**Hydraulic tilt cylinder for forklift masts**

**Who and why**
- Truck repairers need a replacement double-acting cylinder with an eye at each end. Two per truck lean the mast forward and back.

**Targets**
- At the truck's 180 bar relief setting: push at least 60 kN, pull at least 50 kN.
- Pin centres run from 450 to 590 mm, with at least 5 mm in hand at both ends. If the truck's mast stops are missing, the cylinder must stop itself at full pressure.
- Travel from 450 to 590 mm in 4 s.
- Proof test: 270 bar at each end of the stroke, no leak or permanent set.
- Life: 50,000 full-pressure tilts each way.
- Dry mass: 12 kg at most, for one fitter.

**Must fit**
- Pins: 30 mm f7, both ends, parallel.
- Frame fork: 90 mm gap, ears rounded to R45 about the pin. Mast fork: 38 mm gap. Both are open for 45 mm beyond the pin.
- Between the forks: 100 mm diameter, except the hose ports, whose faces may stand 65 mm from the axis.
- Hose fittings, ISO 228 with bonded seals: G1/8 at the frame end, G1/4 at the mast end.

**Conditions**
- Outdoors, mud and washing, -20 to +60 °C, mineral oil VG 32 or 46.
- Pins are greased at the truck's regular service. Workshops renew the seals with hand tools.

**Business**
- 2,000 a year.
- Works cost: €120 at most.
- Maker: a small hydraulics shop. Its welding is by hand, and it keeps no ready-finished shaft stock.

## Design

**Force, reach and the rod**

Pull sets the bore. At 18 MPa, 50 kN needs 2,778 mm² of ring area; add a 30 mm rod and the bore must be 66.6 mm. A 63 mm bore pushes only 56 kN, so I take 70 mm. That gives 18 x 3,848 = 69.3 kN push and 18 x 3,142 = 56.5 kN pull.

The pins move 140 mm. I add 8 mm at each end: 156 mm stroke, 442 mm closed, 598 mm open.

Treating all 598 mm as bare rod, Euler gives 230 kN for 30 mm, 3.3 times the push. A 25 mm rod gives 111 kN, only 1.6 times, and has too little end face left for the piston fastening below.

**A tube that must open again**

Tie rods would make everything demountable. But four M10 rods outside an 82.55 mm tube already measure 102.6 mm across, before any nut, and the space is 100 mm. A gland held by screws outside the tube fails the same way. So the base end is welded shut and the gland screws into the tube.

The barrel is 3 1/4 inch S355 tube, 82.55 mm outside. Going to 3 1/2 inch would add 855 mm² x 275 mm of steel, 1.8 kg, and use up nearly all of the mass allowance.

The gland's M75x1.5 thread is larger than the bore, so the piston's rings pass it. About 13 mm of full thread carries the push: 69.3 kN / (π x 74 x 13 x 0.5) = 46 MPa in shear. Behind the thread, the barrel's relief has an R8 root and 20° flanks instead of square corners, and its far flank leads the seals into the bore. The gland's 84 mm flange has four notches for a hook spanner.

For the piston I compare a threaded stem with a bolt. An M20 stem cut on an S355 rod, clamped to 94 kN, would stand at 94,000 / 245 = 384 MPa, over its yield. An M16 bolt of grade 12.9 carries that at 599 MPa. Tightened to 300 N m it gives 300 / (0.2 x 0.016) = 94 kN, 1.7 times the pull. It has 29 mm of thread in the rod. The rod's end sits 12 mm deep in the piston, with an O-ring round it.

**Keeping both oil rooms open**

The piston is its own stop at both ends, so it must not shut off the oil there. At the closed end a 58 mm skirt meets the cap, and two 5 mm holes lead oil through it to the recess round the bolt's head. At the open end a 50 mm hub meets the gland's nose. The 6 mm ways under the ports lie beyond the piston seal's travel.

The seal passes the rod port only when the piston is fitted or taken out. The hole there lies in a 71.2 mm undercut, so the seal doesn't meet its edge.

An acetal ring on the piston and a PTFE-lined bush in the gland guide the rod. The piston seal is a polyurethane ring over an NBR expander. A polyurethane U-cup seals the rod, and a wiper keeps the mud out.

The bosses stay short under the 65 mm limit. The G1/4 thread is 13 mm deep and stops 3.7 mm above the tube, which puts that face 58 mm from the axis. The G1/8 face is at 52 mm.

**Eyes and their welds**

The frame fork is 90 mm wide. A single 30 mm long bush there would carry 77 MPa. An 88 mm cross sleeve takes two 25 mm bushes at 69.3 kN / (2 x 25 x 30) = 46 MPa, and grease enters between them. With regular greasing available, I use steel-backed bronze. The 38 mm mast fork leaves the rod eye only one 30 mm bush, at 77 MPa, or 89 MPa without its 4 mm grease groove. That must be checked against the bush maker's limit before release. The cap's rim is 86 mm, so an ear lying on the sleeve's face clears it by 1 mm.

The sleeve is heavy S355 tube in a milled seat in the cap. Cap and sleeve from bar and tube keep the cost down: a forged base end would need large dies of its own. The rod eye is different. Its ring and neck would take long milling from a block, and 2,000 a year carry one die set. It is forged in S355, 35 mm thick after facing.

Life depends on the welds. The cap's weld goes through the whole barrel wall onto the cap's spigot: 69.3 kN / 1,504 mm² = 46 MPa. The rod eye's neck ends in two 45° bevels with a 2 mm land between them, so the weld can go right through.

**Making and assembling it**

Gland and piston are turned from C45, since neither is welded. The rod must be weldable, so it is S355. With no finished shafting in stock, the shop turns it, grinds it to 29.92 mm, adds 25 µm of chrome and polishes it while it is still a plain bar. Seals, bushes, bolt and grease nipples are bought.

1. Weld both bosses to the barrel, drill and tap them, then hone the bore while both ends are open.
2. Weld on cap and sleeve. The seam is 37 mm from the nearest place the wear ring reaches. Bore the sleeve afterwards, then wash.
3. Weld the eye to the rod with the chrome shielded, bore it, and fit the eye bushes and nipples.
4. Fit the rings to gland and piston. Slide the gland onto the rod, then add piston and bolt, with threadlocker.
5. Guide the piston in and screw the gland home, also with threadlocker. Bleed, proof test, paint and grease.

**Against the brief**

- **Force:** met, 69.3 and 56.5 kN before friction.
- **Reach:** met, 442 to 598 mm, 8 mm in hand at each end.
- **Own stops:** met by the sums. The piston's hub meets the gland at about 74 MPa and the thread shears at 46 MPa; closed, the skirt meets the cap at 32 MPa. Both steels yield above 300 MPa, or 170 MPa in shear.
- **Tilt time:** to be tested. It takes 0.54 litres through a 6 mm way in 4 s, 4.8 m/s. The G1/8 fitting is the likely restriction.
- **Proof:** to be tested on every cylinder. Hoop stress is highest in the undercut, 184 MPa against a 355 MPa yield, with more at the edge of the port's hole. The wall at the thread relief averages 104 kN / 922 mm² = 113 MPa, with more at its root.
- **Life:** to be tested. The rod eye's weld sees (69.3 + 56.5) kN / 703 mm² = 179 MPa of range. At detail class 71 that is 2,000,000 x (71/179)³, about 125,000 cycles. I estimate 54 MPa in the sleeve's weld.
- **Mass:** met, about 10 kg.
- **Pins and forks:** met for size; the grease gun's room is to be checked on the truck. Eyes are 88 and 35 mm wide in gaps of 90 and 38. The forks are sure to be open for only 45 mm beyond the pins. Nipples at the eyes' outer ends would reach 33.5 and 41.5 mm and leave the gun 11.5 and 3.5 mm, too little. So both sit on the sides of their eyes, clear of the welds and away from the rod port's hose, and the gun comes in across the cylinder. The base nipple leans 15° back from its weld: 100 mm out, a 16 mm wide gun coupler reaches 100 x sin 15° + 8 = 34 mm beyond the pin, within the open 45. What the truck has beside the forks is still to be checked. The pull stresses the walls more there, about 56 and 70 MPa on average and more at the holes' edges, so the life test must cover the drilled eyes.
- **Body and ports:** met, 86 mm across, port faces at 52 and 58 mm, threads as asked.
- **Conditions:** the seal materials suit the oil and temperature; mud and washing are to be tested.
- **Service:** met for the seals. A hook spanner and a 14 mm hex key open it, though the piston bolt needs a torque wrench when it goes back. The nipples take the grease from the side, if the truck leaves the gun room beside the forks.
- **Cost:** not costed; parts and shop hours must be priced against the €120 before release. Stock tube, a turned base end and one forging serve it.

The tightest place is the rod's end face. Preload puts 94 kN / 409 mm² = 230 MPa on it, and full push could raise that to 399 MPa, above S355's yield. The bolt's head also presses about 475 MPa into the piston. Both seats could yield and lose preload, so this joint stays open: rod and piston need steels that yield well above 399 MPa, the rod's still weldable, and the bolt's head needs a hard washer. None of these is in the model yet, and the remaining preload must then be tested. The undercut's flanks are only 1.65 mm long, a short lead for the piston seal, and must be lengthened if trial fittings nick it. Fully open, the two guides are 47 mm apart between centres, so the truck's pins must be truly parallel.

design.py (build123d, millimetres) builds the pieces and their assembly, and ends with product, the parts list, where each made piece names the folder of its shop programs. Its other words: bodies: what moves as one, the first standing still; joins: how the copies of a body hold; joints: a tree, each at 0 in the pose drawn; holds_by: the pair that keeps a setting, or hand, or load; flexible: thin and springy; stops: copies that meet at the end of a range; order: each copy with the way it comes from, and how far; show: about six seconds of the product at work; stands: false if it is held, hung or bolted down; mounted: what a wall, door or bench holds; part_of: the larger machine; yearly: how many are made in a year; spec: the ratings, loads, sizes and flows of such a product.

FILE: design.py
"""Welded double-acting tilt cylinder, 70 x 30 x 156, 180 bar."""
import math

from build123d import *


# Main sizes; X runs from the base pin toward the rod eye
BORE = 70
ROD_D = 30
STROKE = 156
CENTRES = 442  # pin to pin, closed
WORKING_BAR = 180
EDGE = 0.5  # broken edges
LEAD_L, LEAD_ANGLE = 4, 20  # lead-in cones that a seal passes
LEAD_SLOPE = math.tan(math.radians(LEAD_ANGLE))
LEAD = LEAD_L * LEAD_SLOPE
# The pieces are drawn as prepared for welding, without the weld metal that fills their bevels and makes the beads

# Barrel: 3 1/4 inch tube
BARREL_X, BARREL_L, BARREL_OD = 35, 275, 82.55
WELD_BEVEL = 5  # the root pass melts through the rest of the wall, onto the cap's spigot
MOUTH_D, MOUTH_PITCH, MOUTH_L = 75, 1.5, 20  # M75x1.5
RELIEF_D, RELIEF_R, RELIEF_AT = 75.1, 8, 21.5  # round-bottomed, behind that thread; its far flank leads the seals into the bore
UNDERCUT_D, UNDERCUT_W = 71.2, 7  # keeps the piston seal off the rod port's hole on its way in
OIL_WAY = 6  # under each port

# Base cap: its rim is a shoulder for the barrel's weld, and its tapered back has a seat for the eye
RIM_D, RIM_W, RIM_R = 86, 8, 10
CAP_L, CAP_TIP_D = 23, 64  # from the barrel's end to the back face
SPIGOT_D, SPIGOT_L = 69.9, 20
RECESS_D, RECESS_L = 32, 10  # in cap and piston, round the bolt's head

# Base eye: 1 7/8 inch tube, longer than the cap is wide, counterbored down to its two bushes
BASE_EYE_OD, BASE_EYE_L, BASE_EYE_MOUTH = 47.625, 88, 37
BASE_EYE_EDGE = 1
BASE_BUSH_L, BASE_BUSH_GAP = 25, 6  # the grease comes in between them
BASE_SEAT_L = 2 * BASE_BUSH_L + BASE_BUSH_GAP
BASE_NIPPLE_ANGLE, BASE_NIPPLE_SEAT = -105, 23  # at the side, for the grease gun, and 15 degrees back, clear of the cap's weld

# Ports, ISO 228, sealed on their flat faces; heights are from the cylinder's axis
BASE_PORT_X, BASE_PORT_TOP, BASE_PORT_D = 64, 52, 17.5
G1_8 = (9.73, 0.907, 8.8, 8.5)  # major diameter, pitch, core, length
PAD_W, PAD_D, PAD_TOP, PAD_RIM = 22.225, 28, 46, 43
ROD_PORT_X, ROD_PORT_TOP, ROD_PORT_D = 255, 58, 24
G1_4 = (13.16, 1.337, 11.8, 13)
PORT_BOTTOM = 38  # of both, before their saddles are cut

# Bushes for 30 mm f7 pins and for the rod: ISO 3547, seats H7
BUSH_OD, BUSH_L, GREASE_HOLE = 34, 30, 5
GREASE_RING_D, GREASE_RING_W = 36, 6  # ring groove in the rod eye's seat: the bush's hole is fed however it is turned
BUSH_GROOVE_D, BUSH_GROOVE_W = 31.2, 4  # inside that bush, leads the grease round the pin
SEAT_LEAD = 1  # length of the seats' lead-in cones

# Gland, measured from its nose
GLAND_L, GLAND_D = 56, 69.9
FLANGE_D, FLANGE_T, FLANGE_EDGE = 84, 10, 1
NOTCHES, NOTCH_W, NOTCH_DEEP, NOTCH_L, NOTCH_R = 4, 10, 5.5, 8, 2  # for a DIN 1810 hook spanner, 80 to 90
GLAND_TURN = 25  # where its thread comes tight
GLAND_THREAD_L, GLAND_RELIEF_D, GLAND_RELIEF_W, THREAD_EDGE = 19, 72, 4.15, 1.5
STATIC_Z, STATIC_W, STATIC_D, BACKUP_T = 7, 6.2, 64.4, 1.4  # O-ring groove
BUSH_BACK = 1  # the rod's bush lies this far behind the nose, which the piston strikes
THROAT_D = 30.3  # clear of the rod
CUP_Z, CUP_W, CUP_D, CUP_H = 35, 8, 40, 7  # U-cup and its groove
WIPER_D, WIPER_CASE, WIPER_H, WIPER_TIGHT = 40, 5, 8, 0.15  # its case lies flush and its lip stands proud

# Piston, measured from the face that meets the cap
PISTON_L, PISTON_D = 53, 69.5
SKIRT_D, SKIRT_L, SKIRT_HOLE = 58, 13, 5  # lets oil in at the closed end
HUB_D, HUB_L = 50, 12  # holds the rod's end, and lets oil in at the open end
WEAR_Z, WEAR_W, WEAR_D = 17, 10, 67
SEAL_Z, SEAL_W, SEAL_D, SEAL_RING_ID = 32, 4.2, 59, 64.8  # groove with an ISO 7425-1 section
SOCKET_RING_Z, SOCKET_RING_W, SOCKET_RING_D = 46.5, 3.15, 34  # O-ring groove round the rod

# Rings
RING_PLAY = 0.2  # of the plastic rings in their grooves
WEAR_PLAY, WEAR_GAP = 0.1, 2  # of the wear ring in the bore, and between its ends
GLAND_RING, EXPANDER_RING, ROD_RING = (64, 3.5), (59, 3.5), (29.5, 2.5)  # O-rings, bore and cord

# Rod, measured from its inner end
ROD_GROUND_D, CHROME_UM = 29.92, 25  # 30 f7 once chromed and polished
ROD_LEAD_L = 2  # a short lead-in leaves the piston a wide seat
BOLT_D, BOLT_PITCH, BOLT_L, BOLT_HOLE = 16, 2, 60, 17  # piston bolt, ISO 4762 M16x60
BOLT_HEAD_D, BOLT_HEAD_H, BOLT_KEY = 24, 16, 14
ROD_TAP_L, ROD_DRILL_L = 38, 45
PILOT_HOLE, PILOT_PLAY, PILOT_L = 8, 0.1, 8  # centres the eye for welding

# Rod eye: a forging, faced and bored
EYE_D, EYE_T, EYE_MOUTH = 64, 35, 39
EYE_DRAFT, EYE_CROWN = 3.5, 5  # of the rim, and its radius at the parting
EYE_LEAD_ANGLE = 30  # of the bush's lead-in, which is milled
EYE_STOCK = 1.5  # on the faces, cut away
NECK_END, NECK_START, NECK_SWELL, NECK_ROOT = 48, 42, 32, 20  # from the pin
NECK_W, NECK_T, NECK_BLEND = 44, 32, 3  # from its swell to its root
NECK_LAND = 2  # between two 45 degree bevels: a K butt, ISO 9692-1, welded right through
NIPPLE_ANGLE, NIPPLE_SEAT, NIPPLE_SEAT_D = -90, 31, 10  # at the side too
EYE_BUSH_ANGLE = -45  # keeps the bush's hole and joint off the line of push and pull
NIPPLE_D, NIPPLE_PITCH, NIPPLE_L, NIPPLE_TAP_L = 6, 1, 5.5, 9  # M6, DIN 71412
ROD_TURN = -15

# Places along the axis, closed
AXIS_Z = BASE_EYE_L / 2
PISTON_X = BARREL_X + SPIGOT_L
GLAND_X = BARREL_X + BARREL_L + FLANGE_T - GLAND_L
ROD_X = PISTON_X + PISTON_L - HUB_L
ROD_L = CENTRES - NECK_END - ROD_X
UP = (Align.CENTER, Align.CENTER, Align.MIN)


def half_section(*corners):
    """Half a section through the axis, from (diameter, z) corners."""
    Polygon(*[(d / 2, z) for d, z in corners], align=None)


def band(inner, outer, z, width, mode=Mode.SUBTRACT):
    """A groove, bore or ring in a half section."""
    with Locations((inner / 2, z)):
        Rectangle((outer - inner) / 2, width, align=Align.MIN, mode=mode)


def flare(angle=LEAD_ANGLE):
    """What a lead-in adds to the diameter of a bush's seat."""
    return 2 * SEAT_LEAD * math.tan(math.radians(angle))


def seat_mouth(z, inward, angle=LEAD_ANGLE, mode=Mode.SUBTRACT):
    """The lead-in of a bush's seat in a half section."""
    end = z + inward * SEAT_LEAD
    Polygon((0, z), ((BUSH_OD + flare(angle)) / 2, z), (BUSH_OD / 2, end), (0, end), align=None, mode=mode)


def corners(sketch, *places):
    """The corners of a half section nearest to these (diameter, z)."""
    return [sketch.vertices().sort_by_distance((d / 2, z, 0))[0] for d, z in places]


def relief_reach(d):
    """How far from its root a flank of the barrel's thread relief has this diameter."""
    return (RELIEF_D - d) / 2 / LEAD_SLOPE + RELIEF_R * math.tan(math.radians(LEAD_ANGLE / 2))


def undercut_reach(d):
    """How far from the rod port's axis a flank of its undercut has this diameter."""
    return (UNDERCUT_D - d) / 2 / LEAD_SLOPE + UNDERCUT_W / 2


def nipple_place(angle, radius):
    """A grease nipple's seat on the rim of an eye."""
    return Rot(0, 0, angle) * Plane.YZ.offset(radius).location


def nipple_hole(angle, radius):
    """Spot face, thread and grease way."""
    with Locations(nipple_place(angle, radius)):
        Cylinder(NIPPLE_SEAT_D / 2, radius, align=UP, mode=Mode.SUBTRACT)
        Cylinder(NIPPLE_D / 2, 2 * NIPPLE_TAP_L, mode=Mode.SUBTRACT)
        Cylinder(GREASE_HOLE / 2, 2 * radius, mode=Mode.SUBTRACT)


def make_barrel():
    relief, port = BARREL_L - RELIEF_AT, ROD_PORT_X - BARREL_X
    with BuildPart() as barrel:
        with BuildSketch(Plane.XZ) as wall:
            band(BORE, BARREL_OD, 0, BARREL_L, Mode.ADD)
            band(0, MOUTH_D, relief, RELIEF_AT)
            chamfer(corners(wall, (BARREL_OD, 0)), WELD_BEVEL)
            chamfer(corners(wall, (BORE, 0), (BARREL_OD, BARREL_L), (MOUTH_D, BARREL_L)), EDGE)
        revolve(axis=Axis.Z)
        with BuildSketch(Plane.XZ) as vee:
            half_section((0, relief - relief_reach(0)), (2 * relief_reach(0) * LEAD_SLOPE, relief), (0, relief + relief_reach(0)))
            fillet(corners(vee, (RELIEF_D, relief)), RELIEF_R)
        revolve(axis=Axis.Z, mode=Mode.SUBTRACT)
        with BuildSketch(Plane.XZ):
            half_section(*[(d, port + side * undercut_reach(d)) for d, side in ((0, -1), (UNDERCUT_D, -1), (UNDERCUT_D, 1), (0, 1))])
        revolve(axis=Axis.Z, mode=Mode.SUBTRACT)
        with Locations(Location((0, 0, BASE_PORT_X - BARREL_X), (-90, 0, 0)), Location((0, 0, port), (0, 90, 0))):
            Cylinder(OIL_WAY / 2, BARREL_OD, align=UP, mode=Mode.SUBTRACT)
    return barrel.part


def make_base_cap():
    with BuildPart() as cap:
        with BuildSketch(Plane.XZ) as section:
            half_section((0, -CAP_L), (CAP_TIP_D, -CAP_L), (RIM_D, -RIM_W), (RIM_D, 0), (SPIGOT_D, 0), (SPIGOT_D, SPIGOT_L), (0, SPIGOT_L))
            band(0, RECESS_D, SPIGOT_L - RECESS_L, RECESS_L)
            fillet(corners(section, (RIM_D, -RIM_W)), RIM_R)
            chamfer(corners(section, (SPIGOT_D, SPIGOT_L), (RIM_D, 0)), 2 * EDGE)
        revolve(axis=Axis.Z)
        with Locations((0, 0, -BARREL_X)):
            Cylinder(BASE_EYE_OD / 2, BASE_EYE_L, rotation=(90, 0, 0), mode=Mode.SUBTRACT)
    return cap.part


def make_base_eye():
    with BuildPart() as eye:
        with BuildSketch(Plane.XZ) as wall:
            band(BASE_EYE_MOUTH, BASE_EYE_OD, -BASE_EYE_L / 2, BASE_EYE_L, Mode.ADD)
            band(BUSH_OD, BASE_EYE_OD, -BASE_SEAT_L / 2, BASE_SEAT_L, Mode.ADD)
            for side in (1, -1):
                chamfer(corners(wall, (BASE_EYE_OD, side * BASE_EYE_L / 2)), BASE_EYE_EDGE)
                chamfer(corners(wall, (BASE_EYE_MOUTH, side * BASE_EYE_L / 2)), EDGE)
                seat_mouth(side * BASE_SEAT_L / 2, -side)
        revolve(axis=Axis.Z)
        nipple_hole(BASE_NIPPLE_ANGLE, BASE_NIPPLE_SEAT)
    return eye.part


def boss(d, top, pipe, *foot):
    """A tapped boss, saddled to the barrel; foot is its outline below the top, as (diameter, z) corners."""
    major, _, core, length = pipe
    with BuildPart() as port:
        with BuildSketch(Plane.XZ) as wall:
            half_section((core, top), (core, PORT_BOTTOM), *foot, (d, top))
            band(0, major, top - length, length)
            chamfer(corners(wall, (d, top)), EDGE)
        revolve(axis=Axis.Z)
        Cylinder(BARREL_OD / 2, 2 * d, rotation=(0, 90, 0), mode=Mode.SUBTRACT)
    return port.part


def make_base_port():
    with BuildPart() as port:
        add(boss(BASE_PORT_D, BASE_PORT_TOP, G1_8, (PAD_D, PORT_BOTTOM), (PAD_D, PAD_RIM), (BASE_PORT_D, PAD_TOP)))
        Box(PAD_W, PAD_W, BASE_PORT_TOP + 1, align=UP, mode=Mode.INTERSECT)
    return port.part


def make_rod_port():
    return boss(ROD_PORT_D, ROD_PORT_TOP, G1_4, (ROD_PORT_D, PORT_BOTTOM))


def make_gland():
    shoulder = GLAND_L - FLANGE_T
    thread = shoulder - GLAND_THREAD_L
    with BuildPart() as gland:
        with BuildSketch(Plane.XZ) as wall:
            half_section((THROAT_D, 0), (GLAND_D - 2 * LEAD, 0), (GLAND_D, LEAD_L), (GLAND_D, thread), (MOUTH_D, thread), (MOUTH_D, shoulder), (FLANGE_D, shoulder), (FLANGE_D, GLAND_L), (THROAT_D, GLAND_L))
            band(GLAND_RELIEF_D, MOUTH_D, shoulder - GLAND_RELIEF_W, GLAND_RELIEF_W)
            band(STATIC_D, GLAND_D, STATIC_Z, STATIC_W)
            band(0, BUSH_OD, 0, BUSH_BACK + BUSH_L)
            seat_mouth(0, 1)
            band(0, CUP_D, CUP_Z, CUP_W)
            band(0, WIPER_D, GLAND_L - WIPER_CASE, WIPER_CASE)
            chamfer(corners(wall, (MOUTH_D, thread)), THREAD_EDGE)
            chamfer(corners(wall, (FLANGE_D, GLAND_L)), FLANGE_EDGE)
            chamfer(corners(wall, (FLANGE_D, shoulder), (WIPER_D, GLAND_L)), EDGE)
        revolve(axis=Axis.Z)
        with BuildSketch(Plane.XY.offset(GLAND_L)):
            with PolarLocations(FLANGE_D / 2, NOTCHES):
                RectangleRounded(2 * NOTCH_DEEP, NOTCH_W, NOTCH_R)
        extrude(amount=-NOTCH_L, mode=Mode.SUBTRACT)
    return gland.part


def make_piston():
    hub = PISTON_L - HUB_L
    with BuildPart() as piston:
        with BuildSketch(Plane.XZ) as wall:
            band(BOLT_HOLE, PISTON_D, 0, PISTON_L, Mode.ADD)
            band(SKIRT_D, PISTON_D, 0, SKIRT_L)
            band(HUB_D, PISTON_D, hub, HUB_L)
            band(0, RECESS_D, 0, RECESS_L)
            band(0, ROD_D, hub, HUB_L)
            band(WEAR_D, PISTON_D, WEAR_Z, WEAR_W)
            band(SEAL_D, PISTON_D, SEAL_Z, SEAL_W)
            band(0, SOCKET_RING_D, SOCKET_RING_Z, SOCKET_RING_W)
            chamfer(corners(wall, (SKIRT_D, 0), (PISTON_D, SKIRT_L), (PISTON_D, hub), (HUB_D, PISTON_L), (ROD_D, PISTON_L), (BOLT_HOLE, RECESS_L)), EDGE)
        revolve(axis=Axis.Z)
        with Locations((0, 0, SKIRT_L / 2)):
            Cylinder(SKIRT_HOLE / 2, PISTON_D, rotation=(90, 0, 0), mode=Mode.SUBTRACT)
    return piston.part


def make_rod():
    core, pilot = BOLT_D - BOLT_PITCH, PILOT_HOLE - PILOT_PLAY
    with BuildPart() as rod:
        with BuildSketch(Plane.XZ) as section:
            half_section((core, 0), (ROD_GROUND_D - 2 * ROD_LEAD_L * LEAD_SLOPE, 0), (ROD_GROUND_D, ROD_LEAD_L), (ROD_GROUND_D, ROD_L), (0, ROD_L), (0, ROD_DRILL_L), (core, ROD_DRILL_L))
            band(0, BOLT_D, 0, ROD_TAP_L)
            band(0, pilot, ROD_L, PILOT_L, Mode.ADD)
            chamfer(corners(section, (pilot, ROD_L + PILOT_L)), EDGE)
        revolve(axis=Axis.Z)
    return rod.part


def rod_eye_forging():
    half = EYE_T / 2 + EYE_STOCK
    face_d = EYE_D - 2 * half * math.tan(math.radians(EYE_DRAFT))
    with BuildPart() as forging:
        with BuildSketch(Plane.XZ) as ring:
            half_section((0, -half), (face_d, -half), (EYE_D, 0), (face_d, half), (0, half))
            fillet(corners(ring, (EYE_D, 0)), EYE_CROWN)
        revolve(axis=Axis.Z)
        with BuildSketch(Plane.YZ.offset(-NECK_START)):
            Circle(ROD_D / 2)
        for x in (NECK_SWELL, NECK_ROOT):
            with BuildSketch(Plane.YZ.offset(-x)):
                Ellipse(NECK_W / 2, NECK_T / 2)
        loft()
        fillet(forging.edges(Select.NEW), NECK_BLEND)
        with BuildSketch(Plane.YZ.offset(-NECK_START)):
            Circle(ROD_D / 2)
        extrude(amount=NECK_START - NECK_END - NECK_LAND)
        for side in (1, -1):
            split(bisect_by=Plane(origin=(-NECK_END, 0, side * NECK_LAND / 2), z_dir=(1, 0, -side)))
    return forging.part


def make_rod_eye():
    with BuildPart() as eye:
        add(rod_eye_forging())
        Box(2 * NECK_END, 2 * EYE_D, EYE_T, mode=Mode.INTERSECT)
        with Locations(Plane(origin=(-NECK_END, 0, 0), z_dir=(-1, 0, 0))):
            CounterSinkHole(PILOT_HOLE / 2, PILOT_HOLE / 2 + EDGE, PILOT_L + EDGE, 90)
        with BuildSketch(Plane.XZ):
            band(0, BUSH_OD, -EYE_T / 2, EYE_T, Mode.ADD)
            band(0, GREASE_RING_D, -GREASE_RING_W / 2, GREASE_RING_W, Mode.ADD)
            for z in (BUSH_L / 2, -EYE_T / 2):
                band(0, EYE_MOUTH, z, (EYE_T - BUSH_L) / 2, Mode.ADD)
            for side in (1, -1):
                seat_mouth(side * BUSH_L / 2, -side, EYE_LEAD_ANGLE, Mode.ADD)
        revolve(axis=Axis.Z, mode=Mode.SUBTRACT)
        nipple_hole(NIPPLE_ANGLE, NIPPLE_SEAT)
    return eye.part


# Bought parts

def make_bush(length=BUSH_L):
    """As fitted: it is sold oversize, and takes its size from the seat."""
    with BuildPart() as bush:
        with BuildSketch(Plane.XZ) as wall:
            band(ROD_D, BUSH_OD, 0, length, Mode.ADD)
            chamfer(wall.vertices(), 0.4)
        revolve(axis=Axis.Z)
        with Locations((0, -BUSH_OD / 2, 0)):
            Box(0.4, BUSH_OD, 3 * length, mode=Mode.SUBTRACT)  # the joint
    return bush.part


def make_eye_bush():
    with BuildPart() as bush:
        add(make_bush())
        with Locations((0, 0, BUSH_L / 2)):
            Cylinder(BUSH_GROOVE_D / 2, BUSH_GROOVE_W, mode=Mode.SUBTRACT)
            Cylinder(GREASE_HOLE / 2, BUSH_OD, rotation=(0, 90, 0), align=UP, mode=Mode.SUBTRACT)
    return bush.part


def make_rod_seal():
    r, w, h = ROD_D / 2, (CUP_D - ROD_D) / 2, CUP_H
    flank = [(0.5, 0.55), (0.3, 1), (0.12, 1), (-0.12, 0.82), (0.05, 0.4), (0.02, 0.06), (0.07, 0)]  # from the U over one lip to the heel; the lips stand free, 0.6 into rod and groove
    with BuildPart() as seal:
        with BuildSketch(Plane.XZ):
            Polygon(*[(r + u * w, v * h) for u, v in flank], *[(r + (1 - u) * w, v * h) for u, v in flank[:0:-1]], align=None)
        revolve(axis=Axis.Z)
    return seal.part


def make_wiper():
    case = WIPER_D + WIPER_TIGHT
    with BuildPart() as wiper:
        with BuildSketch(Plane.XZ) as section:
            half_section((ROD_D + 2, 0), (case, 0), (case, WIPER_CASE), (ROD_D + 5, WIPER_CASE), (ROD_D + 1, WIPER_H), (ROD_D - 0.5, WIPER_H), (ROD_D + 2, WIPER_CASE - 1))
            chamfer(corners(section, (case, 0)), EDGE)
        revolve(axis=Axis.Z)
    return wiper.part


def plastic_ring(inner, width, gap=0, play=0):
    with BuildPart() as ring:
        Cylinder((BORE - play) / 2, width, align=UP)
        Hole(inner / 2)
        if gap:
            with Locations((0, BORE / 2, 0)):
                Box(gap, BORE / 2, 3 * width, mode=Mode.SUBTRACT)
    return ring.part


def make_piston_seal():
    return plastic_ring(SEAL_RING_ID, SEAL_W - RING_PLAY)


def make_wear_ring():
    return plastic_ring(WEAR_D, WEAR_W - RING_PLAY, WEAR_GAP, WEAR_PLAY)


def make_backup_ring():
    return plastic_ring(STATIC_D, BACKUP_T, RING_PLAY)


def make_o_ring(bore, cord):
    with BuildPart() as ring:
        Torus((bore + cord) / 2, cord / 2)
    return ring.part


def make_piston_bolt():
    with BuildPart() as bolt:
        Cylinder(BOLT_HEAD_D / 2, BOLT_HEAD_H, align=UP)
        with Locations((0, 0, -BOLT_L)):
            Cylinder(BOLT_D / 2, BOLT_L, align=UP)
        with BuildSketch(Plane.XY.offset(BOLT_HEAD_H)):
            RegularPolygon(BOLT_KEY / 2, 6, major_radius=False)
        extrude(amount=-BOLT_HEAD_H / 2, mode=Mode.SUBTRACT)
    return bolt.part


def make_grease_nipple():
    with BuildPart() as nipple:
        with BuildSketch(Plane.XZ):
            half_section((0, -NIPPLE_L), (4.8, -NIPPLE_L), (NIPPLE_D, 0.6 - NIPPLE_L), (NIPPLE_D, 3), (4.9, 4.4), (4.9, 5.8), (6.5, 6.8), (6.5, 7.9), (3.2, 10.5), (0, 10.5))
        revolve(axis=Axis.Z)
        with BuildSketch():
            RegularPolygon(3.5, 6, major_radius=False, rotation=30)
        extrude(amount=3)
        with Locations((0, 0, -NIPPLE_L)):
            Cylinder(1.25, NIPPLE_L + 3, align=UP, mode=Mode.SUBTRACT)
        with Locations((0, 0, 10.5)):
            Cylinder(1, 1, mode=Mode.SUBTRACT)
        with Locations((0, 0, 9.6)):
            Sphere(0.9)  # the ball that closes it
    return nipple.part


def on_axis(x, way=1):
    """A place on the cylinder's axis, with the piece's Z along +X or -X."""
    return Plane(origin=(x, 0, AXIS_Z), x_dir=(0, 1, 0), z_dir=(way, 0, 0)).location


def on_barrel(x, angle):
    return Location((x, 0, AXIS_Z), (angle, 0, 0))


def z_of(place):
    return [round(v, 4) for v in Plane(place).z_dir]


def thread(male, d, pitch, start, end):
    return [{"male": male, "d": d, "pitch": pitch, "from": [0, 0, start], "to": [0, 0, end]}]


def put(copy, way, travel):
    return {"put": [copy], "from": way, "travel": travel}


EYE = on_barrel(CENTRES, ROD_TURN)
NIPPLE = EYE * nipple_place(NIPPLE_ANGLE, NIPPLE_SEAT)
BASE_NIPPLE = Pos(0, 0, AXIS_Z) * nipple_place(BASE_NIPPLE_ANGLE, BASE_NIPPLE_SEAT)

if __name__ == "__main__":
    assembly = Compound(children=[
        on_axis(BARREL_X) * make_barrel(),  # Barrel-1
        on_axis(BARREL_X) * make_base_cap(),  # Base cap-1
        Pos(0, 0, AXIS_Z) * make_base_eye(),  # Base eye-1
        *[Pos(0, 0, AXIS_Z + z) * make_bush(BASE_BUSH_L) for z in (BASE_BUSH_GAP / 2, -BASE_SEAT_L / 2)],  # Base bush
        on_barrel(BASE_PORT_X, 0) * make_base_port(),  # Base port-1
        on_barrel(ROD_PORT_X, -90) * make_rod_port(),  # Rod port-1
        on_axis(GLAND_X) * Rot(0, 0, -GLAND_TURN) * make_gland(),  # Gland-1
        on_axis(GLAND_X + BUSH_BACK) * Rot(0, 0, 90) * make_bush(),  # Rod bush-1
        on_axis(GLAND_X + CUP_Z + CUP_W, -1) * make_rod_seal(),  # Rod seal-1
        on_axis(GLAND_X + GLAND_L - WIPER_CASE) * make_wiper(),  # Wiper-1
        on_axis(GLAND_X + STATIC_Z + (STATIC_W - BACKUP_T) / 2) * make_o_ring(*GLAND_RING),  # Gland O-ring-1
        on_axis(GLAND_X + STATIC_Z + STATIC_W - BACKUP_T) * make_backup_ring(),  # Backup ring-1
        on_axis(ROD_X) * make_rod(),  # Rod-1
        EYE * make_rod_eye(),  # Rod eye-1
        EYE * Location((0, 0, -BUSH_L / 2), (0, 0, EYE_BUSH_ANGLE)) * make_eye_bush(),  # Eye bush-1
        NIPPLE * make_grease_nipple(),  # Grease nipple-1
        BASE_NIPPLE * make_grease_nipple(),  # Grease nipple-2
        on_axis(PISTON_X) * make_piston(),  # Piston-1
        on_axis(PISTON_X + WEAR_Z + RING_PLAY / 2) * make_wear_ring(),  # Wear ring-1
        on_axis(PISTON_X + SEAL_Z + RING_PLAY / 2) * make_piston_seal(),  # Piston seal-1
        on_axis(PISTON_X + SEAL_Z + SEAL_W / 2) * make_o_ring(*EXPANDER_RING),  # Expander ring-1
        on_axis(PISTON_X + SOCKET_RING_Z + SOCKET_RING_W / 2) * make_o_ring(*ROD_RING),  # Rod O-ring-1
        on_axis(PISTON_X + RECESS_L, -1) * make_piston_bolt(),  # Piston bolt-1
    ])

BLACK, WELDABLE = "#242426 paint", "structural steel S355"
OUT, BACK, TOP, BELOW = [1, 0, 0], [-1, 0, 0], [0, 0, 1], [0, 0, -1]
PUSH, PULL = (round(WORKING_BAR / 10 * math.pi / 4 * (BORE ** 2 - d ** 2)) for d in (0, ROD_D))
BIMETAL = {"material": "mild steel strip with sintered bronze lining", "finish": "blackened steel"}
product = {
    "name": "Hydraulic tilt cylinder 70 x 30 x 156",
    "yearly": 2000,
    "part_of": "forklift mast", "stands": False, "mounted": ["Base bush-1", "Base bush-2"],  # it rocks on the frame's pin, and the mast's pin carries the rod eye
    "pieces": {
        "Barrel": {"folder": "barrel", "material": WELDABLE, "finish": BLACK, "inside": "steel", "threads": thread(False, MOUTH_D, MOUTH_PITCH, BARREL_L - MOUTH_L, BARREL_L)},
        "Base cap": {"folder": "base_cap", "material": WELDABLE, "finish": BLACK},
        "Base eye": {"folder": "base_eye", "material": WELDABLE, "finish": BLACK},
        "Base port": {"folder": "base_port", "material": WELDABLE, "finish": BLACK},
        "Rod port": {"folder": "rod_port", "material": WELDABLE, "finish": BLACK},
        # Only the gland's flange is painted, and the wetted faces, seats and threads of all pieces stay bare
        "Gland": {"folder": "gland", "material": "steel C45", "finish": BLACK, "threads": thread(True, MOUTH_D, MOUTH_PITCH, GLAND_L - FLANGE_T - GLAND_THREAD_L, GLAND_L - FLANGE_T - GLAND_RELIEF_W)},
        "Piston": {"folder": "piston", "material": "steel C45", "finish": "steel"},
        "Rod": {"folder": "rod", "material": WELDABLE, "finish": "chrome", "threads": thread(False, BOLT_D, BOLT_PITCH, 0, ROD_TAP_L)},
        "Rod eye": {"folder": "rod_eye", "material": WELDABLE, "finish": BLACK},
        "Base bush": {"bought": "wrapped bimetal bush 30 x 34 x 25 with grease pockets", **BIMETAL, "grams": 39},
        "Rod bush": {"bought": "wrapped composite bush 30 x 34 x 30", "material": "mild steel strip with sintered bronze and PTFE lining", "finish": "tin-plated steel", "grams": 45},
        "Eye bush": {"bought": "wrapped bimetal bush 30 x 34 x 30 with grease hole, ring groove and pockets", **BIMETAL, "grams": 43},
        "Rod seal": {"bought": "polyurethane U-cup rod seal 30 x 40 x 7, 400 bar", "material": "TPU", "finish": "blue", "grams": 3.7},
        "Wiper": {"bought": "press-in rod wiper 30 x 40 x 5/8, steel-cased polyurethane", "material": "TPU", "finish": "black rubber", "grams": 6},  # the lip is bonded in a steel case, which takes the press fit
        "Gland O-ring": {"bought": "ORING {}x{}".format(*GLAND_RING), "material": "rubber NBR"},
        "Expander ring": {"bought": "ORING {}x{}".format(*EXPANDER_RING), "material": "rubber NBR"},
        "Rod O-ring": {"bought": "ORING {}x{}".format(*ROD_RING), "material": "rubber NBR"},
        "Backup ring": {"bought": "slit PTFE backup ring 64.4 x 70 x 1.4", "material": "PTFE", "finish": "white plastic", "grams": 2, "flexible": True},
        "Piston seal": {"bought": "piston seal ring 70 x 59 x 4.2, polyurethane, 400 bar", "material": "TPU", "finish": "blue", "grams": 3},
        "Wear ring": {"bought": "split piston wear ring 70 x 67 x 9.8", "material": "acetal (POM)", "finish": "orange plastic", "grams": 4.5, "flexible": True},
        "Piston bolt": {"bought": "ISO4762 M16x60 12.9"},  # tightened to 300 N m: 94 kN of preload against 57 kN of pull
        "Grease nipple": {"bought": "grease nipple M6, DIN 71412 A, straight", "material": "zinc steel", "finish": "blackened steel", "grams": 3.1, "threads": thread(True, NIPPLE_D, NIPPLE_PITCH, -NIPPLE_L, 0)},  # zinc plated, and sprayed black with the eye
    },
    "bodies": {"body": ["Barrel-1"],
               "rod": ["Rod-1", "Rod eye-1", "Eye bush-1", "Grease nipple-1", "Piston-1", "Wear ring-1", "Piston seal-1", "Expander ring-1", "Rod O-ring-1", "Piston bolt-1"]},
    "joins": [["Base cap-1", "Barrel-1", "weld"],  # MIG, through the wall and built up to the cap's rim
              ["Rod eye-1", "Rod-1", "weld"],  # MIG, from both sides in turn, through the whole section and built up to a cone
              ["Base eye-1", "Base cap-1", "weld"],  # MIG, all round the seat: an 8 mm fillet in three passes, which thins to a 3 mm run below the eye's faces
              ["Base port-1", "Barrel-1", "weld"], ["Rod port-1", "Barrel-1", "weld"],  # MIG, a tight 3 mm fillet all round
              ["Gland-1", "Barrel-1", "glue"], ["Piston bolt-1", "Rod-1", "glue"],  # threadlocker: the threads carry the load, and both come apart for service
              ["Base bush-1", "Base eye-1", "press"], ["Base bush-2", "Base eye-1", "press"], ["Eye bush-1", "Rod eye-1", "press"], ["Rod bush-1", "Gland-1", "press"], ["Wiper-1", "Gland-1", "press"]],
    # Oil moves the rod, and the truck's valve holds it by trapping the oil
    "joints": [{"name": "stroke", "type": "turn-slide", "on": "body", "moves": "rod", "at": [GLAND_X, 0, AXIS_Z], "axis": OUT, "range": [0, STROKE], "holds_by": "load"}],
    "stops": [{"joint": "stroke.slide", "at": 0, "between": ["Piston-1", "Base cap-1"]}, {"joint": "stroke.slide", "at": STROKE, "between": ["Piston-1", "Gland-1"]}],
    "order": [
        {"put": ["Barrel-1"]}, put("Base port-1", TOP, 20), put("Rod port-1", [0, 1, 0], 20),  # then the ports are drilled through and tapped, and the open bore is honed
        put("Base cap-1", BACK, 30), put("Base eye-1", BACK, 30), put("Base bush-1", TOP, 45), put("Base bush-2", BELOW, 45), put("Grease nipple-2", z_of(BASE_NIPPLE), 15),
        # Seals and rings are folded or stretched into their grooves
        {"group": "gland", "steps": [{"put": ["Gland-1"]}, put("Rod bush-1", BACK, 40), put("Rod seal-1", OUT, 30), put("Wiper-1", OUT, 15), put("Backup ring-1", BACK, 20), put("Gland O-ring-1", BACK, 20)]},
        {"group": "piston", "steps": [{"put": ["Piston-1"]}, put("Rod O-ring-1", OUT, 20), put("Expander ring-1", OUT, 25), put("Piston seal-1", OUT, 25), put("Wear ring-1", BACK, 30)]},
        {"group": "rod", "steps": [{"put": ["Rod-1"]}, put("Rod eye-1", OUT, 20),  # welded with the chrome shielded, then bored square to the rod
                                   put("Eye bush-1", z_of(EYE), 35), put("Grease nipple-1", z_of(NIPPLE), 15),
                                   put("@gland", BACK, 240), put("@piston", BACK, 20), put("Piston bolt-1", BACK, 75)]},
        put("@rod", OUT, 280)],  # the gland is screwed home over the last of the way
    "show": [{"move": {"stroke.slide": STROKE}, "seconds": 3}, {"move": {"stroke.slide": 0}, "seconds": 2.5}],
    "spec": {
        "size": [498, None, None], "grams": 10000,
        "mates": [["Base port-1", "G1/8"], ["Rod port-1", "G1/4"]],
        "loads": [{"in": "Barrel-1", "bar": WORKING_BAR},
                  *[{"on": "Eye bush-1", "newtons": n, "way": way, "at": [CENTRES, 0, AXIS_Z]} for n, way in ((PUSH, BACK), (PULL, OUT))]],
        # Each port fills and empties a closed room of its own, in which "out" lies
        "flows": [{"of": "hydraulic oil", "bar": WORKING_BAR, "bore": 5, "in": [BASE_PORT_X, 0, AXIS_Z + BASE_PORT_TOP - 2], "out": [PISTON_X - RECESS_L + 2, 0, AXIS_Z]},
                  {"of": "hydraulic oil", "bar": WORKING_BAR, "bore": 5, "in": [ROD_PORT_X, ROD_PORT_TOP - 2, AXIS_Z], "out": [GLAND_X - HUB_L / 2, 0, AXIS_Z + (BORE + HUB_D) / 4]}]},
}
